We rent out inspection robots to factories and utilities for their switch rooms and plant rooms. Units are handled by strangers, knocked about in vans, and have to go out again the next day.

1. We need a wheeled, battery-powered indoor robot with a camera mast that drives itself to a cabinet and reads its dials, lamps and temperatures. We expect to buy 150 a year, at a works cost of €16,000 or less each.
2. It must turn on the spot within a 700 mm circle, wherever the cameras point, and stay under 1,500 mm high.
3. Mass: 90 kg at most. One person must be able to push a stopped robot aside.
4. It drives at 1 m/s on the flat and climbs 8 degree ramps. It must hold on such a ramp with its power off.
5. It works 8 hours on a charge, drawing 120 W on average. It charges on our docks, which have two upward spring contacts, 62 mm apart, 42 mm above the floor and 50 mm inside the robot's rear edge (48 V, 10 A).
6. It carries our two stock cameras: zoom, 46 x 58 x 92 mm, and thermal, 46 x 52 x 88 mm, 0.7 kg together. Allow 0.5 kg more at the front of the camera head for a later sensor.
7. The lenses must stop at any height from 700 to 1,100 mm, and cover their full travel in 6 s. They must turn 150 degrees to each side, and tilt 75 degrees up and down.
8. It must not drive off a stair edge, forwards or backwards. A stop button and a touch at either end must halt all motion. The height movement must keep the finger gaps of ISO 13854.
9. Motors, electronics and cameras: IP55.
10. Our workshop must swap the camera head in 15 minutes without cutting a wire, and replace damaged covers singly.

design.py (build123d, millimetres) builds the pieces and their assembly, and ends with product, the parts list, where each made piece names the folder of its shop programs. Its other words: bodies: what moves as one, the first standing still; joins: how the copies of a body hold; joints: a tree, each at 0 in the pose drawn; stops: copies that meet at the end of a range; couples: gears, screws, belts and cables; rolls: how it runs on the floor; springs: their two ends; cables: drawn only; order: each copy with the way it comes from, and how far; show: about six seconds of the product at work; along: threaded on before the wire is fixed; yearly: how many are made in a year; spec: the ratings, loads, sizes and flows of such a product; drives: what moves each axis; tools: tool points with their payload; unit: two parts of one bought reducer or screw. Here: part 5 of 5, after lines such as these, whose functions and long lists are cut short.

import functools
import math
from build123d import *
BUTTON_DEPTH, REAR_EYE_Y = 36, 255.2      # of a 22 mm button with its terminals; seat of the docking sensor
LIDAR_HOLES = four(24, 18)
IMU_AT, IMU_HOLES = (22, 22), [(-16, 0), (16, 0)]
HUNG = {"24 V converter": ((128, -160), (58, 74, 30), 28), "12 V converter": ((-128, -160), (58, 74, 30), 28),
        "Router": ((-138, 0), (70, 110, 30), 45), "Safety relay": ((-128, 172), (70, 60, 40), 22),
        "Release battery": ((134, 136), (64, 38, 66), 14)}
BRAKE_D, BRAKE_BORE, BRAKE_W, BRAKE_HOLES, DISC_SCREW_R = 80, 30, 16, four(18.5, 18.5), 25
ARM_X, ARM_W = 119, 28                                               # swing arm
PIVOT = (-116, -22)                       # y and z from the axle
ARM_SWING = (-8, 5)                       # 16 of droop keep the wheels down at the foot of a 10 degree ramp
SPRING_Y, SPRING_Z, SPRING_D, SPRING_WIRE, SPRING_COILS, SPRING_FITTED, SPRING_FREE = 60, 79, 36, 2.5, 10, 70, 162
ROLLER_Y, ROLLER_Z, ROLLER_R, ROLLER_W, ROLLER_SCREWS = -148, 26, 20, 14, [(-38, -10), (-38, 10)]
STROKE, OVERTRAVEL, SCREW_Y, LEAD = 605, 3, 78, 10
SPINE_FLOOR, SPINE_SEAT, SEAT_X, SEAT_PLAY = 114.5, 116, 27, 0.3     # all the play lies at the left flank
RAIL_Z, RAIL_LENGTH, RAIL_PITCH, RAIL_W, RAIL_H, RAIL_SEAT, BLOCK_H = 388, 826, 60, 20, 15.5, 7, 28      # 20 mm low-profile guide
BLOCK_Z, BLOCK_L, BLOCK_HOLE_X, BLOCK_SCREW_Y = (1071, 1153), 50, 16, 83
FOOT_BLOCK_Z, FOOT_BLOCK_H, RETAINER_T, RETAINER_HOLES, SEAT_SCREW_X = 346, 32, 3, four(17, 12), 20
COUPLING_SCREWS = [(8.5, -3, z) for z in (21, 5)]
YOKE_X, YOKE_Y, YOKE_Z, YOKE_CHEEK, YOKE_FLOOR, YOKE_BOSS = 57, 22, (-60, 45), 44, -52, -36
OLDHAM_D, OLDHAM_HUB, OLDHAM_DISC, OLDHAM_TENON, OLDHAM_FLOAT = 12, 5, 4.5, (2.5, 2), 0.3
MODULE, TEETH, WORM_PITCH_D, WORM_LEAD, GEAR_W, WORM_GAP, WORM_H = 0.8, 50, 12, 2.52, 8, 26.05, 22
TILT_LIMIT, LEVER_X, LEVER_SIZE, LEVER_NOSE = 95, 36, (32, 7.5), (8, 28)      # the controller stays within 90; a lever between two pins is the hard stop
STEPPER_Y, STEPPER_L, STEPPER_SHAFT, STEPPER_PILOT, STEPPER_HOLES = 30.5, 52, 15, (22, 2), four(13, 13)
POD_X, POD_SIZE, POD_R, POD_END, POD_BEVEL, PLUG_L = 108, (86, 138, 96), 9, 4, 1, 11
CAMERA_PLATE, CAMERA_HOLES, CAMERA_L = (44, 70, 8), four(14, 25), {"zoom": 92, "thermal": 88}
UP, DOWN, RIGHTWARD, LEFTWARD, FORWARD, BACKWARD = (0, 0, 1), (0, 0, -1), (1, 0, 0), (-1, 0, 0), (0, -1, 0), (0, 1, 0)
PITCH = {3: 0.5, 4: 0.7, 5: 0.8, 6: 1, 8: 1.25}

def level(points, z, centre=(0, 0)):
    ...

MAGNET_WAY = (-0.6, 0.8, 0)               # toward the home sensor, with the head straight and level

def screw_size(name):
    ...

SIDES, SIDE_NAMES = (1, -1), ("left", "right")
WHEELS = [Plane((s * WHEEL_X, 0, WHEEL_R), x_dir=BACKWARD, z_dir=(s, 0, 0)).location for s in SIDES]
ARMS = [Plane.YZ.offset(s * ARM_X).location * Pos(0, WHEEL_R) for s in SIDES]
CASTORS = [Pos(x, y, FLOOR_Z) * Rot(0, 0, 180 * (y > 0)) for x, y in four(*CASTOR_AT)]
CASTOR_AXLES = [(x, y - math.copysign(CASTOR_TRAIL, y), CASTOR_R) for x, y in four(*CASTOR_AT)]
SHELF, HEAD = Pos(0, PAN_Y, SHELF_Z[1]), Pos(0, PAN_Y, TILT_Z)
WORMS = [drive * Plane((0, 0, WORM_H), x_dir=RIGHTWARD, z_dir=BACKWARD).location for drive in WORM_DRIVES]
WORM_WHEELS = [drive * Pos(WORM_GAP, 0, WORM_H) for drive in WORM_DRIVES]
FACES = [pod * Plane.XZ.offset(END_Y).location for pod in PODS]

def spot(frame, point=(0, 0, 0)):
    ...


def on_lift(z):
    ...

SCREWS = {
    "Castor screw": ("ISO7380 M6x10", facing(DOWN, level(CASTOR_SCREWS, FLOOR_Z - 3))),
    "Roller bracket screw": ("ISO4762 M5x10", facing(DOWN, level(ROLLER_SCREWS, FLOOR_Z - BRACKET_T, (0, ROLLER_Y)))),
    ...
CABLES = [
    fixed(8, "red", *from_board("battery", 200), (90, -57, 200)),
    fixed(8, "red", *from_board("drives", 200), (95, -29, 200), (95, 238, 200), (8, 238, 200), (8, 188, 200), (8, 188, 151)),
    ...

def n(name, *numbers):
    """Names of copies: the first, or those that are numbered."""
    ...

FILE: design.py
def share(name, part=0, parts=1):
    """One of several equal shares of a set of screws, such as the left wheel's."""
    count = len(SCREWS[name][1]) // parts
    return n(name, *range(part * count + 1, (part + 1) * count + 1))


def one_each(names, k=1):
    return [f"{name}-{k}" for name in names]


def way_of(frame, way=UP, digits=None):
    return [round(a - b, digits) for a, b in zip(spot(frame, way), spot(frame))]


def put(copies, way, travel=40):
    return {"put": copies, "from": list(way), "travel": travel}


def screw_in(name, part=0, parts=1):
    """A step for each direction that these screws are driven from."""
    size, places = SCREWS[name]
    by_way = {}
    for copy in share(name, part, parts):
        by_way.setdefault(tuple(way_of(places[int(copy.rpartition("-")[2]) - 1])), []).append(copy)
    return [put(copies, way, screw_size(size)[1] + 12) for way, copies in by_way.items()]


def group(name, first, steps, way, travel):
    """Built aside on its first piece, then fitted."""
    return [{"group": name, "steps": [{"put": first}, *steps]}, put(["@" + name], way, travel)]


def bearing(name, k=1):
    return [f"{name} inner ring-{k}", f"{name} outer ring-{k}"]


def made(material, finish):
    return {"material": material, "finish": finish}


def bought(name, finish=None, material=None, grams=None, threads=None):
    return {key: value for key, value in dict(bought=name, finish=finish, material=material, grams=grams, threads=threads).items() if value}


def springy(name, grams):
    return {**bought(name, "blackened steel", "spring steel", grams), "flexible": True}


def tapped(points, d, depth, way=UP, pitch=None, male=False):
    return [{"male": male, "d": d, "pitch": pitch or PITCH[d], "from": list(p), "to": [a + depth * b for a, b in zip(p, way)]} for p in points]


def hung(name, what, grams):
    holes = HUNG[name][2]
    return bought(what, "dark grey paint", "aluminium", grams, tapped([(0, holes, 0), (0, -holes, 0)], 4, 8))


ALUMINIUM, SHEET_ALUMINIUM, STEEL, STAINLESS = "aluminium 6061-T6", "aluminium 5052-H32", "mild steel S235", "stainless steel 303"
WHITE, BLACK, SILVER, ZINC = "#f4f4f2 paint", "#1e1e1e paint", "aluminium", "zinc steel"
WHITE_ABS, BLACK_ABS, ORANGE = "#f4f4f2 plastic", "#262626 plastic", "#b4500f"
RIBS = ("Lower rib", "Middle rib", "Upper rib")
MADE = {
    "Floor plate": made(STEEL, BLACK), "Top plate": made(STEEL, ZINC), "Post": made(ALUMINIUM, SILVER), "Gusset": made(STEEL, ZINC),
    "Battery tray": made(STEEL, ZINC), "Battery strap": made(STEEL, ZINC), "Charging block": made("acetal (POM)", BLACK_ABS),
    "Charging contact": made("copper", "nickel"),
    "Roller bracket": made(STEEL, BLACK), "Roller pin": made(STAINLESS, "stainless steel"), "Clevis": made(ALUMINIUM, "black anodised aluminium"),
    "Swing arm": made(ALUMINIUM, "black anodised aluminium"), "Pivot pin": made(STAINLESS, "stainless steel"),
    "Spring": made("spring steel", "blackened steel"),
    "Spring seat": made(STAINLESS, "stainless steel"), "Spring bracket": made(STEEL, ZINC), "Axle": made("steel C45", "nickel"), "Rim": made(STEEL, ZINC),
    "Hub disc": made(ALUMINIUM, SILVER), "Inner cover": made(ALUMINIUM, SILVER), "Power board": made("FR4", "green"), "Head board": made("FR4", "green"),
    "Spine": made("aluminium 6063-T6", "black anodised aluminium"), "Carriage": made(ALUMINIUM, "black anodised aluminium"),
    "Foot block": made(ALUMINIUM, SILVER),
    "Bearing retainer": made(STEEL, ZINC), "Motor plate": made(ALUMINIUM, SILVER), "Top block": made(ALUMINIUM, SILVER),
    "Top spacer": made(ALUMINIUM, SILVER), "Foot spacer": made(ALUMINIUM, SILVER),
    "Cover strip": made(SHEET_ALUMINIUM, SILVER),
    "Strip clamp": made(SHEET_ALUMINIUM, SILVER), "Slot lip": made("rubber EPDM", "black rubber"),
    "Left column shell": made("ABS", WHITE_ABS), "Right column shell": made("ABS", WHITE_ABS), "Short boss": made("ABS", WHITE_ABS),
    "Long boss": made("ABS", WHITE_ABS),
    "Deck": made("ABS", WHITE_ABS), "Front cover": made("ABS", WHITE_ABS), "Rear cover": made("ABS", WHITE_ABS), "Skirt": made("ABS", BLACK_ABS),
    "Skirt block": made("ABS", BLACK_ABS),
    "Side panel": made("ABS", BLACK_ABS), "Side marker": made("acrylic", ORANGE + " plastic"), "Light band": made("acrylic", "#4a4c4e plastic"),
    "Lamp bezel": made("PA12", WHITE), "Sensor bezel": made("ABS", WHITE_ABS),
    "Shelf arm": made(ALUMINIUM, "#a8a8a6 paint"),
    "Shelf plate": made(ALUMINIUM, WHITE), "Shelf cover": made("PA12", WHITE),
    "Pedestal": made(ALUMINIUM, WHITE), "Neck": made(STAINLESS, BLACK), "Yoke": made(ALUMINIUM, SILVER), "Worm bracket": made(ALUMINIUM, SILVER),
    "Worm": made("steel C45", "steel"), "Worm wheel": made("phosphor bronze", "bronze"), "Tilt shaft": made(STAINLESS, "stainless steel"),
    "Head front": made("PA12", WHITE), "Head rear": made("PA12", WHITE), "Pod tube": made("aluminium 6063-T6", WHITE), "Pod hub": made(ALUMINIUM, SILVER),
    "Zoom face": made(ALUMINIUM, BLACK), "Thermal face": made(ALUMINIUM, BLACK), "Pod back": made(ALUMINIUM, WHITE),
    "Camera plate": made(SHEET_ALUMINIUM, SILVER),
    "Visor": made(SHEET_ALUMINIUM, ORANGE + " paint"), "Window ring": made(ALUMINIUM, SILVER), "Lidar collar": made("PA12", WHITE),
    "Stop pin": made(STAINLESS, "stainless steel"), "Gear hub": made(STAINLESS, "stainless steel"), "Bearing spacer": made(ALUMINIUM, SILVER),
    "Hood": made("PA12", BLACK), "Spring cup": made(ALUMINIUM, SILVER), "Mesh pin": made(STAINLESS, "stainless steel"),
    "Stop lever": made(STAINLESS, "stainless steel"), **{name: made("ABS", WHITE_ABS) for name in RIBS},
    **{name: made("foam", WHITE_ABS) for name in ("Hood gasket", "Top gasket", "Corner gasket", "Pod gasket")},
}
CASTOR, CIRCLIP = "swivel castor 65 x 25, 90 high, 60 kg, with ball races", "circlip DIN 471 20 x 1.2"
HUB_MOTOR = "frameless outer-rotor motor 84 x 28, 48 V 150 W, 5.5 N m at 5 A, 16 N m peak"
BRAKE = "power-off permanent-magnet brake 80 x 20, 24 V 14 W, 8 N m, potted coil, armature on a diaphragm spring"
ENCODER, LIGHT_SENSOR = "magnetic ring encoder, 4096 counts, 5 V, gap 0.2 to 0.8", "ambient light sensor 9 x 14 with a metal rim, 5 V"
GUIDE, BALL_SCREW = "linear guide EGR20, 826 long, with two EGH20SA blocks", "ball screw SFU1610, 971 long, C7, with flanged nut"
SERVO, STEPPER = "servo motor 40 mm, 48 V 100 W, 0.32 N m, with brake and absolute encoder, IP65", "stepper motor NEMA 14 x 52, 24 V 1.5 A, 0.4 N m"
THRUST, CAPSULE = "sealed angular-contact ball bearing 7001, 12 x 28 x 8", "capsule slip ring 12.5 x 26, 12 ways of 2 A, for Ethernet"
THIN_BEARING = "sealed deep-groove ball bearing 6702, 15 x 21 x 4"
BUTTON_THREAD = tapped([(0, 0, -BUTTON_DEPTH)], 22, BUTTON_DEPTH, pitch=1, male=True)
BOUGHT = {
    "Battery": bought("LiFePO4 battery pack 48 V 25 Ah, with protection, thermistor, 40 A fuse, remote switch input, CAN and a switched, fused 10 A "
                      "charge port, IP65", "#2a4d8f plastic", "ABS", 13500),
    "Contact lug": bought("ring terminal M4 for 2.5 mm2, bent upright", "tin", "copper", 1), "Contact nut": bought("ISO4032 M4"),
    "Drop sensor": bought("time-of-flight drop sensor 22 x 36, 12 V, RS-485, IP67", BLACK_ABS, "PC", 22),
    "Battery pad": bought("self-adhesive foam pad 30 x 40 x 4", "black rubber", "foam", 1),
    "Castor plate": bought(CASTOR, "blackened steel", "steel", 150), "Castor fork": bought(CASTOR, "blackened steel", "steel", 115),
    "Castor wheel": bought(CASTOR, BLACK_ABS, "PA6", 110), "Castor axle": bought(CASTOR, ZINC, "steel", 18),
    "Nose roller": bought("polyamide roller 40 x 14, plain bore 8", BLACK_ABS, "PA6", 18), "Roller clip": bought("DIN6799 6"),
    "Roller nut": bought("ISO7040 M6"),
    "Pivot bush": bought("flanged sintered bronze bush 12 x 16 x 13.5", "bronze", "sintered bronze", 9),
    "Stop bush": bought("rubber bush 18 x 24 x 24", "black rubber", "rubber NBR", 5),
    "Pivot clip": bought("DIN6799 9"), "Stop clip": bought("DIN6799 6"), "Spring nut": bought("ISO4032 M8"), "Axle nut": bought("ISO4035 M16x1.5"),
    "Axle shim": bought("shim ring DIN 988 20 x 28 x 0.5", "steel", "steel", 1), "Rim O-ring": bought("ORING 90x1"),
    "Axle grommet": bought("sealing grommet for a 9 mm hole and a 7 mm cable", "black rubber", "rubber EPDM", 0.3),
    "Stator circlip": bought(CIRCLIP, "blackened steel", "spring steel", 1.3), "Neck circlip": bought(CIRCLIP, "blackened steel", "spring steel", 1.3),
    "Wheel wave washer": springy("wave washer 17.2 x 21 x 0.3, 2 free", 0.3), "Neck wave washer": springy("wave washer 20.2 x 23.6 x 0.3, 2.2 free", 0.3),
    "Arm key": bought("parallel key DIN 6885 A 6 x 6 x 22", "steel", "steel", 6),
    "Stator key": bought("parallel key DIN 6885 A 6 x 6 x 12", "steel", "steel", 3),
    "Wheel stator": bought(HUB_MOTOR, "copper", "steel", 880), "Wheel rotor": bought(HUB_MOTOR, "nickel", "steel", 200),
    "Tyre": bought("solid polyurethane tyre 140 x 42, bore 108", "black rubber", "TPU", 290),
    "Inner wheel bearing inner ring": bought("BEARING 6004"), "Inner wheel bearing outer ring": bought("BEARING 6004"),
    "Outer wheel bearing inner ring": bought("BEARING 6903"), "Outer wheel bearing outer ring": bought("BEARING 6903"),
    "Wheel seal": bought("rotary lip seal 25 x 35 x 4", "black rubber", "rubber NBR", 4), "Axle washer": bought("ISO7089 M16"),
    "Bearing circlip": bought("circlip DIN 472 42 x 1.75", "blackened steel", "spring steel", 6),
    "Brake V-ring": bought("V-ring seal VA-80", "black rubber", "rubber NBR", 10), "Brake O-ring": bought("ORING 26x2"),
    "Wheel encoder": bought(ENCODER, "green plastic", "FR4", 8), "Encoder ring": bought(ENCODER, "blackened steel", "steel", 6),
    "Wheel brake": bought(BRAKE, ZINC, "steel", 470, tapped(level(BRAKE_HOLES, 0), 4, 9)), "Brake disc": bought(BRAKE, "steel", "steel", 105),
    "Brake diaphragm": springy(BRAKE, 3),
    "Servo drive": bought("servo drive 48 V, 8 A rated, 16 A peak, CANopen, with STO and a separately fed brake output, potted, IP65", "dark grey paint",
                          "aluminium", 400),
    "Contactor": bought("sealed DC contactor 48 V 50 A, coil 24 V, with mirror contact and precharge", BLACK_ABS, "PA6", 190),
    "Speaker": bought("loudspeaker 66 mm, 8 ohm 5 W, waterproof", BLACK_ABS, "ABS", 140),
    "Computer": bought("fanless industrial computer 12 V 25 W, with CAN, Ethernet, audio and lamp outputs, IP65", "dark grey paint", "aluminium", 1300),
    "Lidar": bought("hemispherical 3D lidar, 100 m, 12 V 7 W, IP67", "#2b2d30 plastic", "aluminium", 265, tapped(level(LIDAR_HOLES, 0), 3, 8)),
    "Inertial unit": bought("inertial measurement unit, 5 V, IP67", "red paint", "aluminium", 45, tapped(level(IMU_HOLES, 0), 3, 8)),
    "24 V converter": hung("24 V converter", "DC-DC converter 48 V to 24 V 5 A, IP67", 280),
    "12 V converter": hung("12 V converter", "DC-DC converter 48 V to 12 V 8 A, IP67", 280),
    "Router": hung("Router", "5G and Wi-Fi router with Ethernet, two single-pair ports, RS-485 and two 24 V feed-throughs, 12 V 6 W, IP65", 380),
    "Safety relay": hung("Safety relay", "two-channel safety relay for stop button and safety edges, with feedback loop, release input and back-up supply, 24 V, IP65", 210),
    "Release battery": hung("Release battery", "LiFePO4 back-up battery 24 V 0.6 Ah, with protection and a charger fed with 24 V, IP65", 210),
    "Board spacer": bought("nylon spacer 6 x 3.2 x 12", "white plastic", "PA6", 0.3), "Spine dowel": bought("ISO2338 4x12"),
    "Top dowel": bought("ISO2338 4x16"), "Tilt pin": bought("ISO2338 5x20"),
    "Cable bush": bought("push-in rubber grommet for a 20 mm hole", "black rubber", "rubber EPDM", 1),
    "Small cable bush": bought("push-in rubber grommet for a 13 mm hole", "black rubber", "rubber EPDM", 0.6),
    "Wide grommet": bought("split sealing grommet for a 20 mm hole and an 8 mm cable", "black rubber", "rubber EPDM", 3),
    "Narrow grommet": bought("split sealing grommet for a 13 mm hole and a 4 mm cable", "black rubber", "rubber EPDM", 1.4),
    "Chain end": bought("end bracket of a micro drag chain, 10 x 8, radius 25, 410 long, with links that open", BLACK_ABS, "PA6", 1),
    "Rail": bought(GUIDE, "steel", "steel", 1720),
    "Guide block": bought(GUIDE, "steel", "steel", 150, tapped([(s * BLOCK_HOLE_X, -BLOCK_H, 0) for s in SIDES], 5, 7, BACKWARD)),
    "Ball screw": bought(BALL_SCREW, "steel", "steel", 1350, tapped([(0, 0, -15)], 12, 15, pitch=1, male=True)),
    "Ball nut": bought(BALL_SCREW, "steel", "steel", 210),
    "Thrust bearing inner ring": bought(THRUST, "steel", "steel", 8), "Thrust bearing outer ring": bought(THRUST, "steel", "steel", 14),
    "Screw washer": bought("spacer ring 12 x 16.5 x 2", "steel", "steel", 2), "Screw nut": bought("ISO4035 M12x1"),
    "Coupling": bought("clamping disc coupling 25 x 26, bores 8 and 10", SILVER, "aluminium", 30,
                       tapped([(x, 0.5, z) for x, _, z in COUPLING_SCREWS], 3, 8, BACKWARD)),
    "Lift servo": bought(SERVO, BLACK, "aluminium", 720), "Lift servo shaft": bought(SERVO, "steel", "steel", 17),
    "Top bearing inner ring": bought("BEARING 6000"), "Top bearing outer ring": bought("BEARING 6000"),
    "Buffer": bought("rubber buffer ring 18 x 27 x 10", "black rubber", "rubber NBR", 4),
    "Foot buffer": bought("rubber buffer ring 18 x 29 x 10", "black rubber", "rubber NBR", 5),
    "Limit switch": bought("magnetic limit switch 26 x 14 x 5, Hall, 24 V, IP67", BLACK_ABS, "PA6", 5), "Lift magnet": bought("MAGNET 8x5"),
    "Bumper": bought("rubber safety edge 24 x 11 with switch strip, 24 V, self-adhesive", "black rubber", "rubber EPDM", 130),
    "Post pad": bought("self-adhesive rubber pad 14 x 4.2 x 2", "black rubber", "rubber EPDM", 0.4),
    "Tab pad": bought("self-adhesive rubber pad 14 x 4.2 x 2", "black rubber", "rubber EPDM", 0.4),
    "Sealing washer": bought("rubber sealing washer 10 x 4.2 x 2", "black rubber", "rubber EPDM", 0.2),
    "Shell washer": bought("rubber sealing washer 10 x 4.2 x 2", "black rubber", "rubber EPDM", 0.2),
    "Panel pad": bought("self-adhesive rubber pad 12 x 4.2 x 6", "black rubber", "rubber EPDM", 0.8),
    "Light strip": bought("flexible RGB LED strip 10 wide, 12 V 4 W, self-adhesive", "white plastic", "silicone", 15),
    "Front lamp": bought("amber LED bar lamp 86 x 14, 12 V 2 W", ORANGE + " plastic", "PC", 16),
    "Range sensor": bought("ultrasonic range sensor 14 x 27, 12 V", BLACK_ABS, "PBT", 12),
    "Depth camera": bought("time-of-flight depth camera 40 x 24 x 28, 70 x 60 degrees, 0.2 to 2.5 m, 20 frames a second, 12 V 2 W, IP65", BLACK_ABS, "PC", 25),
    "Antenna": bought("glass-fibre rod antenna with a flexible foot, N-type bulkhead", WHITE_ABS, "PC", 120, tapped([(0, 0, -14)], 16, 14, pitch=1, male=True)),
    "Antenna nut": bought("bulkhead nut M16 x 1", "nickel", "brass", 4, tapped([(0, 0, 0)], 16, 4, pitch=1)),
    "Antenna plug": bought("N-type cable plug", "nickel", "brass", 30, tapped([(0, 0, 0)], 16, 6, pitch=1)),
    "Stop button": bought("latching stop button 22 mm, two break contacts, 24 V", BLACK_ABS, "PA6", 45, BUTTON_THREAD),
    "Main switch": bought("latching push switch 22 mm, 48 V 1 A", "stainless steel", "stainless steel", 35, BUTTON_THREAD),
    "Brake release": bought("hold-to-run push button 22 mm, 24 V 2 A", "stainless steel", "stainless steel", 35, BUTTON_THREAD),
    "Button nut": bought("panel nut M22 x 1", "nickel", "brass", 7, tapped([(0, 0, 0)], 22, 4, pitch=1)),
    "Head bearing inner ring": bought("BEARING 6804"), "Head bearing outer ring": bought("BEARING 6804"),
    "Head seal": bought("rotary lip seal 24 x 32 x 4", "black rubber", "rubber NBR", 3), "Hub O-ring": bought("ORING 28x1.5"),
    "Stepper": bought(STEPPER, BLACK, "steel", 340, tapped(level(STEPPER_HOLES, 0), 3, 5)), "Stepper shaft": bought(STEPPER, "steel", "steel", 5),
    "Worm bearing inner ring": bought("BEARING 685"), "Worm bearing outer ring": bought("BEARING 685"), "Home magnet": bought("MAGNET 3x5"),
    "Worm thrust bearing inner ring": bought(THIN_BEARING, "steel", "steel", 1.5), "Worm thrust bearing outer ring": bought(THIN_BEARING, "steel", "steel", 2),
    "Motor hub": bought("Oldham coupling hub 12, bore 5, 1 N m", SILVER, "aluminium", 1.4, tapped([(OLDHAM_D / 2, 0, OLDHAM_HUB / 2)], 3, 3.5, LEFTWARD)),
    "Worm hub": bought("Oldham coupling hub 12, bore 6, 1 N m", SILVER, "aluminium", 1.3),
    "Coupling disc": bought("Oldham coupling disc 12, through-bored, 1 N m", BLACK_ABS, "acetal (POM)", 0.5),
    "Worm shim": bought("shim ring 19 x 22 x 0.2", "steel", "steel", 0.15),
    "Tolerance ring": bought("tolerance ring 26 x 28 x 6, slips at 4.5 N m", "stainless steel", "stainless steel", 1.5),
    "Gear circlip": bought("circlip DIN 471 26 x 1.2", "blackened steel", "spring steel", 2),
    "Slip ring": bought(CAPSULE, BLACK_ABS, "PBT", 9), "Slip ring rotor": bought(CAPSULE, BLACK_ABS, "PBT", 2),
    "Head socket": bought("M12 socket on a mounting block, 12 poles of 1.5 A, A-coded, shielded, IP67", BLACK_ABS, "PBT", 18,
                          tapped([(0, 0, 0)], 12, 9, DOWN, pitch=1)),
    "Head plug": bought("M12 cable plug, 12 poles of 1.5 A, A-coded, shielded, IP67", "nickel", "zinc", 22,
                        tapped([(0, 0, 0)], 12, 8, DOWN, pitch=1, male=True)),
    "Shaft gasket": bought("self-adhesive foam ring 33 x 39 x 2", "black rubber", "foam", 0.1),
    "Home sensor": bought("Hall home sensor 6 x 9 x 4.5, 5 V", BLACK_ABS, "PBT", 2),
    "Zoom camera": bought("25x zoom block camera, 2688 x 1520, 4.8 to 120 mm, 24 V 6 W, with lamp output and light sensor input", "dark grey paint",
                          "aluminium", 380, tapped(level(CAMERA_HOLES, 0), 3, 7)),
    "Thermal camera": bought("radiometric thermal camera core, -20 to 550 C, 24 V 3 W", "dark grey paint", "aluminium", 300,
                             tapped(level(CAMERA_HOLES, 0), 3, 7)),
    "Zoom window": bought("coated glass window 48 x 2", "clear", "glass", 9),
    "Thermal window": bought("germanium window 36 x 2", "#303236 plastic", "glass", 11),
    "Fill lamp": bought("LED fill lamp 15 x 14, 12 V 1 W", "#d8d8d8 plastic", "PC", 4),
    "Light sensor": bought(LIGHT_SENSOR, "#3c3c3c plastic", "PC", 2), "Light sensor rim": bought(LIGHT_SENSOR, SILVER, "aluminium", 0.2),
    "Visor spacer": bought("nylon spacer 7 x 3.2 x 6", "white plastic", "PA6", 0.2),
}
CORNER_NAMES = ("front left", "front right", "rear left", "rear right")
GEAR_PARTS = ("Gear hub", "Tolerance ring", "Worm wheel", "Gear circlip", "Home magnet", "Wheel set screw")
WHEEL_BEARINGS = ("Inner wheel bearing", "Outer wheel bearing")


def wheel_bodies(k):
    side, copy = SIDE_NAMES[k], k + 1
    arm = one_each(["Swing arm", "Stop bush", "Spring cup", "Spring cup screw", "Axle", "Arm key", "Stator key", "Axle nut", "Axle shim", "Axle grommet",
                    "Axle washer", "Stator circlip", "Wheel wave washer", "Wheel stator", "Wheel encoder", "Wheel brake", "Brake V-ring", "Brake O-ring",
                    *(b + " inner ring" for b in WHEEL_BEARINGS)], copy)
    wheel = one_each(["Tyre", "Rim", "Wheel rotor", "Hub disc", "Inner cover", "Wheel seal", "Encoder ring", "Brake disc", "Brake diaphragm", "Bearing circlip",
                      *(b + " outer ring" for b in WHEEL_BEARINGS)], copy) + n("Rim O-ring", 2 * k + 1, 2 * k + 2)
    return {f"{side} arm": arm + n("Pivot bush", 2 * k + 1, 2 * k + 2) + share("Brake screw", k, 2),
            f"{side} wheel": wheel + [c for name in ("Disc screw", "Inner cover screw", "Brake disc screw") for c in share(name, k, 2)]}


def worm_body(k):
    return one_each(["Worm", "Worm hub", "Coupling disc", "Motor hub", "Stepper shaft", "Worm bearing inner ring", "Worm thrust bearing inner ring",
                     "Worm set screw"], k)


def all_of(*names):
    return [copy for name in names for copy in share(name)]


BODIES = {
    "base": n("Floor plate"), **wheel_bodies(0), **wheel_bodies(1),
    **{f"{corner} fork": one_each(["Castor fork", "Castor axle"], k + 1) for k, corner in enumerate(CORNER_NAMES)},
    **{f"{corner} castor": n("Castor wheel", k + 1) for k, corner in enumerate(CORNER_NAMES)},
    "nose roller": n("Nose roller"),
    "lift screw": one_each(["Ball screw", "Screw washer", "Screw nut", "Coupling", "Lift servo shaft",
                            "Top bearing inner ring"]) + n("Thrust bearing inner ring", 1, 2)
    + share("Coupling screw"),
    "carriage": one_each(["Carriage", "Ball nut", "Lift magnet", "Shelf arm", "Shelf plate", "Shelf cover", "Head socket", "Head plug", "Pedestal", "Neck",
                          "Slip ring", *GEAR_PARTS])
    + n("Guide block", 1, 2) + n("Head bearing inner ring", 1, 2) + one_each(["Neck wave washer", "Neck circlip"]) + n("Chain end", 2)
    + share("Chain screw", 1, 2)
    + all_of("Carriage screw", "Ball nut screw", "Shelf arm screw", "Socket screw", "Shelf screw", "Pedestal screw", "Shelf cover screw", "Neck screw"),
    "head": one_each(["Yoke", "Head board", "Head front", "Head rear", "Top gasket", "Bearing spacer", "Slip ring rotor"]) + n("Corner gasket", 1, 2)
    + n("Head bearing outer ring", 1, 2, 3, 4) + n("Head seal", 1, 2, 3) + n("Shaft gasket", 1, 2, 3)
    + n("Board spacer", 5, 6, 7, 8) + [c for name in ("Worm bracket", "Stepper", "Worm bearing outer ring", "Worm thrust bearing outer ring", "Worm shim",
                                                      "Home sensor", "Mesh pin", "Tilt pin") for c in n(name, 1, 2)]
    + all_of("Stepper screw", "Worm bracket screw", "Head board screw", "Head cover screw"),
    "pan worm": worm_body(1), "tilt worm": worm_body(2),
    "pods": one_each(["Tilt shaft", "Zoom face", "Thermal face", "Zoom camera", "Thermal camera", "Zoom window", "Thermal window", "Window ring",
                      "Light sensor", "Light sensor rim", "Stop lever", "Lever set screw"])
    + one_each(GEAR_PARTS, 2) + n("Pod gasket", 1, 2, 3, 4) + n("Head bearing inner ring", 3, 4) + n("Visor spacer", *range(1, 9))
    + [c for name in ("Pod tube", "Pod hub", "Hub O-ring", "Pod back", "Camera plate", "Fill lamp", "Visor") for c in n(name, 1, 2)]
    + all_of("Hub screw", "Hub set screw", "Camera screw", "Pod screw", "Visor screw"),
}


def join(kind, first, second, *pairs):
    """Joins of one kind; each pair is the number of both copies, or one number for each."""
    return [[f"{first}-{a}", f"{second}-{b}", kind] for a, b in (p if isinstance(p, tuple) else (p, p) for p in pairs or (1,))]


def onto(copies, hosts):
    """Pairs for copies that are shared evenly among their hosts."""
    return [(k + 1, k * hosts // copies + 1) for k in range(copies)]


JOINS = [
    *join("press", "Pivot bush", "Swing arm", *onto(4, 2)), *join("glue", "Stop bush", "Swing arm", 1, 2), *join("snap", "Stop clip", "Stop pin", 1, 2),
    *join("snap", "Pivot clip", "Pivot pin", 1, 2), *join("snap", "Roller clip", "Roller pin"), *join("press", "Spine dowel", "Floor plate", *onto(2, 1)),
    *join("press", "Cable bush", "Floor plate", (1, 1), (2, 1)), *join("press", "Cable bush", "Top plate", *((k, 1) for k in range(3, 6))),
    *join("press", "Cable bush", "Gusset", (6, 1), (7, 1), (8, 2), (9, 2)), *join("press", "Small cable bush", "Spine", *onto(2, 1)),
    *join("press", "Small cable bush", "Floor plate", (3, 1), (4, 1)), *join("glue", "Lift magnet", "Carriage"),
    *join("press", "Wide grommet", "Hood", *onto(2, 1)), *join("press", "Narrow grommet", "Hood", *onto(2, 1)), *join("glue", "Hood gasket", "Hood"),
    *join("glue", "Battery pad", "Battery strap", *onto(2, 1)), *join("press", "Inner wheel bearing inner ring", "Axle", 1, 2),
    *join("snap", "Stator circlip", "Axle", 1, 2), *join("press", "Axle grommet", "Axle", 1, 2), *join("press", "Top dowel", "Top block", *onto(2, 1)),
    *join("press", "Wheel stator", "Axle", 1, 2), *join("glue", "Wheel rotor", "Rim", 1, 2), *join("glue", "Tyre", "Rim", 1, 2),
    *join("press", "Wheel seal", "Inner cover", 1, 2), *join("snap", "Bearing circlip", "Inner cover", 1, 2), *join("press", "Brake V-ring", "Wheel brake", 1, 2),
    *join("glue", "Wheel encoder", "Wheel stator", 1, 2), *join("glue", "Encoder ring", "Hub disc", 1, 2),
    *join("press", "Inner wheel bearing outer ring", "Inner cover", 1, 2), *join("press", "Outer wheel bearing outer ring", "Hub disc", 1, 2),
    *join("clamp", "Coupling", "Ball screw"), *join("clamp", "Coupling", "Lift servo shaft"), *join("press", "Top bearing inner ring", "Ball screw"),
    *join("glue", "Foot spacer", "Foot block"), *join("glue", "Top spacer", "Top block"),
    *join("glue", "Foot buffer", "Foot spacer"), *join("glue", "Buffer", "Top spacer"), *join("glue", "Slot lip", "Strip clamp"),
    *(j for boss in ("Short boss", "Long boss") for shell,
      copies in (("Left column shell", (1, 2)), ("Right column shell", (3, 4))) for j in join("glue", boss, shell, *((k, 1) for k in copies))),
    *(j for rib in RIBS for k, side in enumerate(SIDE_NAMES) for j in join("glue", rib, f"{side.title()} column shell", (k + 1, 1))),
    *join("glue", "Skirt block", "Skirt", *onto(8, 2)), *join("glue", "Bumper", "Skirt", 1, 2), *join("glue", "Side marker", "Side panel", 1, 2),

    *join("glue", "Post pad", "Post", *enumerate((1, 1, 3, 3, 1, 3, 2, 2, 4, 4, 2, 4), 1)), *join("glue", "Tab pad", "Floor plate", *onto(4, 1)),
    *join("glue", "Panel pad", "Side panel", *onto(4, 2)), *join("glue", "Light band", "Front cover"), *join("glue", "Light strip", "Light band"),
    *join("glue", "Lamp bezel", "Front cover"), *join("glue", "Front lamp", "Lamp bezel"), *join("glue", "Sensor bezel", "Front cover"),
    *join("glue", "Sensor bezel", "Rear cover", (2, 1)), *join("glue", "Depth camera", "Sensor bezel"), *join("glue", "Range sensor", "Sensor bezel", (1, 2)),
    *join("snap", "Neck circlip", "Neck"), *join("glue", "Mesh pin", "Yoke", *onto(2, 1)), *join("press", "Tilt pin", "Yoke", *onto(2, 1)),
    *join("press", "Head bearing outer ring", "Yoke", *onto(4, 1)), *join("press", "Head seal", "Yoke", *onto(3, 1)),
    *join("press", "Worm bearing outer ring", "Worm bracket", 1, 2),
    *join("press", "Worm thrust bearing outer ring", "Worm bracket", 1, 2), *join("press", "Worm thrust bearing inner ring", "Worm", 1, 2),
    *join("press", "Worm hub", "Worm", 1, 2),
    *join("press", "Tolerance ring", "Gear hub", 1, 2), *join("press", "Worm wheel", "Tolerance ring", 1, 2),
    *join("snap", "Gear circlip", "Gear hub", 1, 2),
    *join("glue", "Bearing spacer", "Yoke"), *join("glue", "Slip ring", "Neck"), *join("glue", "Shaft gasket", "Yoke", *onto(3, 1)),
    *join("glue", "Top gasket", "Head front"), *join("glue", "Corner gasket", "Head front", *onto(2, 1)),
    *join("glue", "Pod gasket", "Zoom face"), *join("glue", "Pod gasket", "Thermal face", (2, 1)), *join("glue", "Pod gasket", "Pod back", (3, 1), (4, 2)),
    *join("glue", "Home magnet", "Gear hub", 1, 2), *join("glue", "Home sensor", "Worm bracket", 1, 2),
    *join("glue", "Zoom window", "Zoom face"), *join("glue", "Thermal window", "Thermal face"), *join("glue", "Fill lamp", "Zoom face", *onto(2, 1)),
    *join("glue", "Light sensor", "Zoom face"),
    *join("glue", "Window ring", "Thermal face"), *join("glue", "Lidar collar", "Deck"),
]


def hinge(name, on, moves, at, axis, **more):
    return {"name": name, "type": "hinge", "on": on, "moves": moves, "at": list(at), "axis": list(axis), **more}


JOINTS = [
    *(hinge(f"{side} swing", "base", f"{side} arm", spot(arm, (*PIVOT, 0)), RIGHTWARD, range=list(ARM_SWING)) for side, arm in zip(SIDE_NAMES, ARMS)),
    *(hinge(f"{side} wheel", f"{side} arm", f"{side} wheel", spot(wheel), RIGHTWARD) for side, wheel in zip(SIDE_NAMES, WHEELS)),
    *(hinge(f"{corner} swivel", "base", f"{corner} fork", spot(castor, (0, 0, -9)), UP) for corner, castor in zip(CORNER_NAMES, CASTORS)),
    *(hinge(f"{corner} castor", f"{corner} fork", f"{corner} castor", axle, RIGHTWARD) for corner, axle in zip(CORNER_NAMES, CASTOR_AXLES)),
    hinge("nose roller", "base", "nose roller", (0, ROLLER_Y, ROLLER_Z), RIGHTWARD),
    {"name": "lift", "type": "slide", "on": "base", "moves": "carriage", "at": [0, SPINE_SEAT - RAIL_H, sum(BLOCK_Z) / 2], "axis": list(UP),
     "range": [-STROKE, 0]},
    hinge("lift screw", "base", "lift screw", spot(on_lift(FOOT_BLOCK_Z + 8)), UP),
    hinge("pan", "carriage", "head", spot(HEAD, (0, 0, YOKE_FLOOR)), UP, range=[-170, 170]),
    hinge("tilt", "head", "pods", spot(HEAD), RIGHTWARD, range=[-TILT_LIMIT, TILT_LIMIT]),
    hinge("pan worm", "head", "pan worm", spot(WORMS[0]), BACKWARD), hinge("tilt worm", "head", "tilt worm", spot(WORMS[1]), BACKWARD),
]


def hub_drive(k):
    """Each hub drive is built on its axle from the inner cover outward, bolted to its arm, and hung in the clevis.

    The stator's cable is threaded before the stator is pressed home, and the rim slides over it on a plastic shim sleeve.
    """
    side, c, out = SIDE_NAMES[k], k + 1, (SIDES[k], 0, 0)
    inward = (-SIDES[k], 0, 0)
    unit = [
        *group(f"{side} inner cover", n("Inner cover", c), [
            put(bearing("Inner wheel bearing", c), out), put(n("Bearing circlip", c), out, 15), put(n("Wheel seal", c), inward),
            put(n("Rim O-ring", 2 * c), out, 15),
            put(one_each(["Brake disc", "Brake diaphragm"], c), inward), *screw_in("Brake disc screw", k, 2)], out, 80),
        put(n("Stator key", c), BACKWARD, 15),
        *group(f"{side} stator", n("Wheel stator", c), [put(n("Wheel encoder", c), out)], out, 60), put(n("Stator circlip", c), out, 20),
        *group(f"{side} rim", n("Rim", c), [put(n("Wheel rotor", c), out), put(n("Tyre", c), out, 50)], out, 60), *screw_in("Inner cover screw", k, 2),
        put(n("Wheel wave washer", c), out, 20),
        *group(f"{side} hub disc", n("Hub disc", c),
               [put(bearing("Outer wheel bearing", c), inward), put(n("Encoder ring", c), inward), put(n("Rim O-ring", 2 * c - 1), inward, 15)], out, 40),
        *screw_in("Disc screw", k, 2),
        put(n("Brake O-ring", c), inward, 55), put(n("Axle shim", c), inward, 50), put(n("Wheel brake", c), inward, 70), put(n("Brake V-ring", c), inward, 60),
        put(n("Arm key", c), BACKWARD, 15),
        *group(f"{side} arm", n("Swing arm", c),
               [put(n("Pivot bush", 2 * k + 1), LEFTWARD), put(n("Pivot bush", 2 * k + 2), RIGHTWARD), put(n("Stop bush", c), out),
                put(n("Spring cup", c), UP), *screw_in("Spring cup screw", k, 2)], inward, 60),
        *screw_in("Brake screw", k, 2), put(n("Axle washer", c), inward, 25), put(n("Axle nut", c), inward, 25), put(n("Axle grommet", c), inward, 15)]
    return [*group(f"{side} hub drive", n("Axle", c), unit, DOWN, 110),
            put(n("Pivot pin", c), out, 70), put(n("Pivot clip", c), DOWN, 25), put(n("Stop pin", c), inward, 62), put(n("Stop clip", c), DOWN, 25),
            put(n("Spring", c), UP, 30),
            *group(f"{side} spring bracket", n("Spring seat", c),
                   [put(n("Spring nut", 2 * k + 1), UP), put(n("Spring bracket", c), UP), put(n("Spring nut", 2 * k + 2), UP)], UP, 40),
            *screw_in("Spring bracket screw", k, 2)]


def lift_unit():
    """The lift is built and run in on the bench.

    The top bearing is pressed onto its shoulder before coupling and motor are fitted, while an anvil reaches the screw's lower end through the spine's open foot.
    """
    screw = [*group("foot bearing", n("Foot block"),
                    [put(bearing("Thrust bearing", 2), DOWN), put(bearing("Thrust bearing", 1), DOWN), put(n("Bearing retainer"), DOWN),
                     *screw_in("Retainer screw"), put(n("Foot spacer"), UP), put(n("Foot buffer"), UP)], DOWN, 130),
             put(n("Screw washer"), DOWN), put(n("Screw nut"), DOWN)]
    return group("lift", n("Spine"), [
        put(n("Rail") + n("Guide block", 1, 2), FORWARD, 70),
        {**screw_in("Rail screw")[0], "aside": {"Guide block-1": [0, 0, 30], "Guide block-2": [0, 0, 8]}},
        put(n("Small cable bush", 1, 2), BACKWARD, 15), put(n("Chain end"), FORWARD, 70), *screw_in("Chain screw", 0, 2),
        *group("ball screw", n("Ball screw") + n("Ball nut"),
               [put(n("Carriage"), DOWN, 950), *screw_in("Ball nut screw"), put(n("Lift magnet"), LEFTWARD, 10), put(n("Chain end", 2), FORWARD),
                *screw_in("Chain screw", 1, 2), *screw],
               FORWARD, 80),
        *screw_in("Foot block screw"), *screw_in("Carriage screw"),
        *group("top bearing", n("Top block"), [put(n("Top dowel", 1, 2), DOWN), put(n("Top spacer"), DOWN), put(n("Buffer"), DOWN)], UP, 55),
        *screw_in("Top block screw"), put(bearing("Top bearing"), UP),
        put(n("Coupling"), DOWN), *screw_in("Coupling screw", 0, 2),
        {"group": "lift motor", "steps": [{"put": n("Motor plate")}, put(n("Lift servo") + n("Lift servo shaft"), DOWN), *screw_in("Servo screw")]},
        {"put": ["@lift motor"], "path": [[0, 0, -15], [0, -80, 0]]},
        *screw_in("Motor plate screw"), *screw_in("Coupling screw", 1, 2),
        put(n("Cover strip"), FORWARD), *screw_in("Strip screw"), put(n("Strip clamp"), FORWARD), *screw_in("Clamp screw"),
    ], UP, 30)


def worm_drive(k):
    """The worm goes into its own two bearings; the stepper follows, and its hub plugs into the coupling."""
    name, c = ("pan", "tilt")[k] + " drive", k + 1
    return {"group": name, "steps": [
        {"put": n("Worm bracket", c)}, put(bearing("Worm bearing", c), BACKWARD, 70),
        *group(name + " worm", n("Worm", c), [put(bearing("Worm thrust bearing", c), BACKWARD), put(n("Worm hub", c), BACKWARD, 20),
                                              put(n("Coupling disc", c), BACKWARD, 20)], BACKWARD, 70),
        put(n("Worm shim", c), BACKWARD, 10),
        *group(name + " motor", one_each(["Stepper", "Stepper shaft"], c), [put(n("Motor hub", c), FORWARD, 20), *screw_in("Worm set screw", k, 2)], BACKWARD, 30),
        *screw_in("Stepper screw", k, 2)]}


def gear(k, way):
    """A worm wheel is pressed onto its hub over the tolerance ring, from this side, and its circlip follows."""
    return [put(n("Tolerance ring", k + 1), way), put(n("Worm wheel", k + 1), way), put(n("Gear circlip", k + 1), way),
            put(n("Home magnet", k + 1), way_of(WORM_WHEELS[k], MAGNET_WAY, 1), 10)]


def pod(k):
    side, c, out = SIDE_NAMES[k], k + 1, (SIDES[k], 0, 0)
    glazing = [put(n("Zoom window"), FORWARD), put(n("Fill lamp", 1, 2), FORWARD), put(one_each(["Light sensor", "Light sensor rim"]), FORWARD)]
    glazing = [put(n(name), FORWARD) for name in ("Thermal window", "Window ring")] if k else glazing
    kind = ("Zoom", "Thermal")[k]
    hub = [{"group": f"{side} hub", "steps": [{"put": n("Pod hub", c)}, put(n("Hub O-ring", c), (-SIDES[k], 0, 0), 25)]},
           {"put": [f"@{side} hub"], "path": [[20 * SIDES[k], 0, 0], [0, -100, 0]]}]
    return [*group(f"{side} pod", n("Pod tube", c), [*hub, *screw_in("Hub screw", k, 2)], out, 40),
            *screw_in("Hub set screw", k, 2), put(n("Camera plate", c), FORWARD, 110), put(n(kind + " camera"), FORWARD, 120), *screw_in("Camera screw", k, 2),
            *group(f"{side} face", n(kind + " face"), [*glazing, put(n("Pod gasket", c), BACKWARD)], FORWARD, 30),
            *group(f"{side} back", n("Pod back", c), [put(n("Pod gasket", c + 2), FORWARD)], BACKWARD, 30), *screw_in("Pod screw", k, 2),
            put(n("Visor spacer", *range(4 * k + 1, 4 * k + 5)), UP), put(n("Visor", c), UP), *screw_in("Visor screw", k, 2)]


def head_unit():
    seats = (DOWN, RIGHTWARD, LEFTWARD)
    bearings = [put(bearing("Head bearing", 2), DOWN, 25), put(n("Bearing spacer"), DOWN, 25),
                *(put(bearing("Head bearing", k), way, 14) for k, way in zip((1, 3, 4), seats))]
    seals = [put(n(name, k + 1), way, 14) for name in ("Head seal", "Shaft gasket") for k, way in enumerate(seats)]
    return group("head", n("Neck"), [
        put(one_each(["Slip ring", "Slip ring rotor"]), DOWN),
        *group("yoke", n("Yoke"), [*bearings, put(n("Tilt pin", 1, 2), RIGHTWARD), *seals, worm_drive(0),
                                   {"put": ["@pan drive"], "path": [[-4, 0, 0], [0, 80, 0]]}, put(n("Mesh pin"), DOWN, 20),
                                   *screw_in("Worm bracket screw", 0, 2)], UP, 60),
        put(n("Neck wave washer"), UP), put(n("Neck circlip"), UP),
        *group("pan wheel", n("Gear hub"), gear(0, DOWN), UP, 90), *screw_in("Wheel set screw", 0, 2),
        {"put": n("Home sensor"), "path": [[0, -1.9, 0], [0, 0, 20]]},
        *group("tilt wheel", n("Gear hub", 2), gear(1, LEFTWARD), UP, 70), put(n("Stop lever"), BACKWARD, 50), put(n("Tilt shaft"), RIGHTWARD, 150),
        *screw_in("Wheel set screw", 1, 2), *screw_in("Lever set screw"),
        worm_drive(1), put(["@tilt drive"], UP, 50), put(n("Mesh pin", 2), LEFTWARD, 25), *screw_in("Worm bracket screw", 1, 2),
        {"put": n("Home sensor", 2), "path": [[0, -1.9, 0], [20, 0, 0]]},
        put(n("Board spacer", 5, 6, 7, 8), FORWARD), put(n("Head board"), FORWARD), *screw_in("Head board screw"),
        *group("head front", n("Head front"), [put(n("Top gasket") + n("Corner gasket", 1, 2), BACKWARD)], FORWARD, 70), put(n("Head rear"), BACKWARD, 100),
        *screw_in("Head cover screw"), *pod(0), *pod(1), put(n("Pedestal"), DOWN), *screw_in("Neck screw"),
    ], UP, 30)


ORDER = [
    {"put": n("Floor plate")}, put(n("Spine dowel", 1, 2), UP), put(n("Cable bush", 1, 2), DOWN, 15), put(n("Small cable bush", 3, 4), UP, 15),
    *(put(one_each(["Castor plate", "Castor fork", "Castor wheel", "Castor axle"], k), DOWN) for k in (1, 2, 3, 4)), *screw_in("Castor screw"),
    *group("nose roller", n("Roller pin"), [put(n("Roller bracket"), LEFTWARD), put(n("Roller nut"), LEFTWARD), put(n("Nose roller"), RIGHTWARD),
                                            put(n("Roller clip"), DOWN)], DOWN, 30),
    *screw_in("Roller bracket screw"),
    *group("charger", n("Charging block"), [step for k in (0, 1) for step in group(
        f"{SIDE_NAMES[k]} contact", n("Charging contact", k + 1),
        [*screw_in("Contact stud", k, 2), put(n("Contact lug", k + 1), UP), put(n("Contact nut", k + 1), UP)], DOWN, 30)] + screw_in("Contact screw"), DOWN, 30),
    *screw_in("Charging block screw"), put(n("Drop sensor", 1, 2, 3, 4), DOWN), *screw_in("Drop sensor screw"),
    put(n("Clevis", 1, 2), DOWN), *screw_in("Clevis screw"), *hub_drive(0), *hub_drive(1), put(n("Speaker"), DOWN), *screw_in("Speaker screw"),
    *lift_unit(), put(n("Gusset", 1, 2), UP, 30), *screw_in("Gusset web screw"), *screw_in("Gusset foot screw"),
    put(n("Cable bush", 6, 7), LEFTWARD, 15), put(n("Cable bush", 8, 9), RIGHTWARD, 15),
    put(n("Servo drive", 1, 2, 3), BACKWARD, 100), *screw_in("Drive screw"), put(n("Contactor"), UP, 220), *screw_in("Contactor screw"),
    put(n("Battery tray"), UP), put(n("Battery"), UP), *group("strap", n("Battery strap"), [put(n("Battery pad", 1, 2), DOWN, 170)], UP, 170),
    *screw_in("Strap screw"),
    put(n("Post", 1, 2, 3, 4), UP), *screw_in("Post foot screw"),
    *group("electronics", n("Top plate"), [put(one_each(["Computer", "Lidar", "Inertial unit"]), UP), *screw_in("Computer screw"), *screw_in("Sensor screw"),
                                           put(one_each(HUNG), DOWN), *screw_in("Unit screw"), put(n("Board spacer", 1, 2, 3, 4), DOWN),
                                           put(n("Power board"), DOWN),
                                           *screw_in("Power board screw"), put(n("Cable bush", 3, 4, 5), UP, 15),
                                           *group("hood", n("Hood"),
                                                  [put(n("Hood gasket"), UP), put(n("Wide grommet", 1, 2) + n("Narrow grommet", 1, 2), DOWN, 15)],
                                                  DOWN, 50),
                                           *screw_in("Hood screw")], UP, 1050),
    *screw_in("Post top screw"), *screw_in("Gusset top screw"), put(n("Limit switch", 1, 2), LEFTWARD), *screw_in("Limit switch screw"),
    *(step for k, side in enumerate(SIDE_NAMES) for step in group(
        f"{side} shell", n(f"{side.title()} column shell"),
        [put(n("Short boss", 2 * k + 1, 2 * k + 2) + n("Long boss", 2 * k + 1, 2 * k + 2) + one_each(RIBS, k + 1), (-SIDES[k], 0, 0), 70)],
        (SIDES[k], 0, 0), 70)),
    *screw_in("Shell top screw"), *screw_in("Rib screw"), *(put(n("Shell washer", 2 * k + 1, 2 * k + 2), (s, 0, 0)) for k, s in enumerate(SIDES)),
    *screw_in("Shell foot screw"), put(n("Slot lip"), FORWARD, 20),
    *(put(n("Post pad", *range(6 * k + 1, 6 * k + 7)) + n("Tab pad", 2 * k + 1, 2 * k + 2), (s, 0, 0)) for k, s in enumerate(SIDES)),
    *group("deck", n("Deck"), [put(one_each(["Antenna", "Stop button", "Main switch", "Brake release", "Lidar collar"]), UP, 50),
                               put(n("Antenna nut") + n("Button nut", 1, 2, 3), DOWN, 60), put(n("Antenna plug"), DOWN, 60)], UP, 1050),
    {"group": "front", "steps": [{"put": n("Front cover")}, put(n("Light band"), BACKWARD, 150), put(n("Light strip"), BACKWARD, 150),
                                 *(put(n(name), FORWARD) for name in ("Lamp bezel", "Front lamp", "Sensor bezel")), put(n("Depth camera"), BACKWARD)]},
    {"put": ["@front"], "path": [[0, 0, -12], [0, -160, 0]]},
    *group("rear", n("Rear cover"), [put(n("Sensor bezel", 2), BACKWARD), put(n("Range sensor"), BACKWARD)], BACKWARD, 160),
    *(put(n("Sealing washer", *range(4 * k + 1, 4 * k + 5)), (s, 0, 0)) for k, s in enumerate(SIDES)),
    *screw_in("Cover screw"),
    *(step for k, way in enumerate((FORWARD, BACKWARD)) for step in group(
        ("front skirt", "rear skirt")[k], n("Skirt", k + 1), [put(n("Skirt block", *range(4 * k + 1, 4 * k + 5)), DOWN, 80), put(n("Bumper", k + 1), way, 120)],
        way, 120)),
    *screw_in("Skirt screw"),
    *(step for k, s in enumerate(SIDES) for step in group(
        f"{SIDE_NAMES[k]} panel", n("Side panel", k + 1), [put(n("Side marker", k + 1), (s, 0, 0)), put(n("Panel pad", 2 * k + 1, 2 * k + 2), (-s, 0, 0))],
        (s, 0, 0), 40)),
    *screw_in("Upper panel screw"), *screw_in("Lower panel screw"),
    *group("shelf", n("Shelf arm"), [put(n("Shelf plate"), DOWN), *screw_in("Shelf screw")], FORWARD, 40),
    *screw_in("Shelf arm screw"), put(n("Head socket"), DOWN, 25), *screw_in("Socket screw"),
    *head_unit(), *screw_in("Pedestal screw"), put(n("Head plug"), FORWARD, 10), put(n("Shelf cover"), DOWN), *screw_in("Shelf cover screw"),
]

product = {
    "name": "Indoor inspection robot with lifting camera head",
    "yearly": 150,
    "pieces": {**{name: {"folder": name.lower().replace(" ", "_"), **piece} for name, piece in MADE.items()}, **BOUGHT,
               **{name: bought(size, "blackened steel" if "panel" in name else None) for name, (size, _) in SCREWS.items()}},
    "bodies": BODIES,
    "joins": JOINS,
    "joints": JOINTS,
    "stops": [{"joint": f"{side} swing", "at": end, "between": [f"Stop bush-{k + 1}", f"Stop pin-{k + 1}"]} for k,
              side in enumerate(SIDE_NAMES) for end in ARM_SWING]
    + [{"joint": "tilt", "at": s * TILT_LIMIT, "between": ["Stop lever-1", f"Tilt pin-{k + 1}"]} for k, s in enumerate(SIDES)],
    "couples": [{"follows": "lift screw", "drive": "lift", "ratio": -360 / LEAD, "between": ["Ball screw-1", "Ball nut-1"], "unit": True},
                {"follows": "pan worm", "drive": "pan", "ratio": -TEETH, "between": ["Worm-1", "Worm wheel-1"]},
                {"follows": "tilt worm", "drive": "tilt", "ratio": TEETH, "between": ["Worm-2", "Worm wheel-2"]}],
    "springs": [{"copy": f"Spring-{k + 1}", "from": [f"{side} arm", [s * ARM_X, SPRING_Y, SPRING_Z]],
                 "to": ["base", [s * ARM_X, SPRING_Y, SPRING_Z + SPRING_FITTED]]}
                for k, (side, s) in enumerate(zip(SIDE_NAMES, SIDES))],
    "rolls": {"along": list(FORWARD), "wheels": [[f"{side} wheel", f"Tyre-{k + 1}"] for k, side in enumerate(SIDE_NAMES)]
              + [[f"{corner} castor", f"Castor wheel-{k + 1}"] for k, corner in enumerate(CORNER_NAMES)]},
    # Wheels: direct drive, 980 degrees a second is 1.2 m/s. Lift: 0.32 N m on a 10 mm lead at 90%. Head: 0.28 N m at speed x 50 at 22% or more.
    # The controller starts at 1 m/s2 at most, and at 0.3 on a ramp. It lowers the head on a ramp and over 0.6 m/s, and keeps to 0.6 on a ramp, where
    # the brakes stop it in 0.22 m downhill. It goes over 0.3 m/s only forward, and only while the depth camera sees the floor for 0.9 m ahead: from
    # 1.2 m/s it stands in 0.47 m, with 0.15 s of delay. At 0.3 m/s, as when it backs into its dock, it stands in 65 mm of the drop sensors' 160.
    # It goes forward only while the pan axis's home sensor sees its magnet: a head that is turned aside reaches beyond the front bumper.
    "drives": [*({"joint": f"{side} wheel", "by": [f"Wheel stator-{k + 1}", f"Wheel rotor-{k + 1}"], "rated": 5.5, "peak": 16, "speed": 980,
                  "brake": True} for k, side in enumerate(SIDE_NAMES)),
               {"joint": "lift", "by": ["Lift servo-1", "Lift servo shaft-1"], "rated": 180, "peak": 540, "speed": 150, "brake": True},
               {"joint": "pan", "by": ["Stepper-1", "Stepper shaft-1"], "rated": 2.5, "peak": 3.2, "speed": 60},
               {"joint": "tilt", "by": ["Stepper-2", "Stepper shaft-2"], "rated": 2.5, "peak": 3.2, "speed": 40}],
    "tools": [{"on": "Thermal face-1", "at": spot(FACES[1], (0, 29, POD_END)), "payload_kg": 0.5}],       # a later sensor, on its four threads
    "cables": CABLES,                     # the supply rails and what each one feeds are listed at CABLES
    "order": ORDER,
    "show": [{"move": {"roll": 400}, "seconds": 1.2}, {"move": {"pan": 90}, "seconds": 0.8}, {"move": {"lift": -STROKE, "tilt": 20}, "seconds": 1.6},
             {"move": {"tilt": -45}, "seconds": 0.6}, {"move": {"tilt": 0, "lift": -300}, "seconds": 0.8}, {"move": {"pan": -90}, "seconds": 0.8},
             {"move": {"pan": 0, "lift": 0}, "seconds": 0.6}, {"move": {"roll": 700}, "seconds": 0.6}],
    # IP55 is met by the sealed head, pods, hub drives with their brakes, hood and bought units; the covers only shed water, and slot and underside
    # are open
    "spec": {"grams": 79000, "volts": 48, "watts": 120, "run_hours": 8, "ip": 55},
}
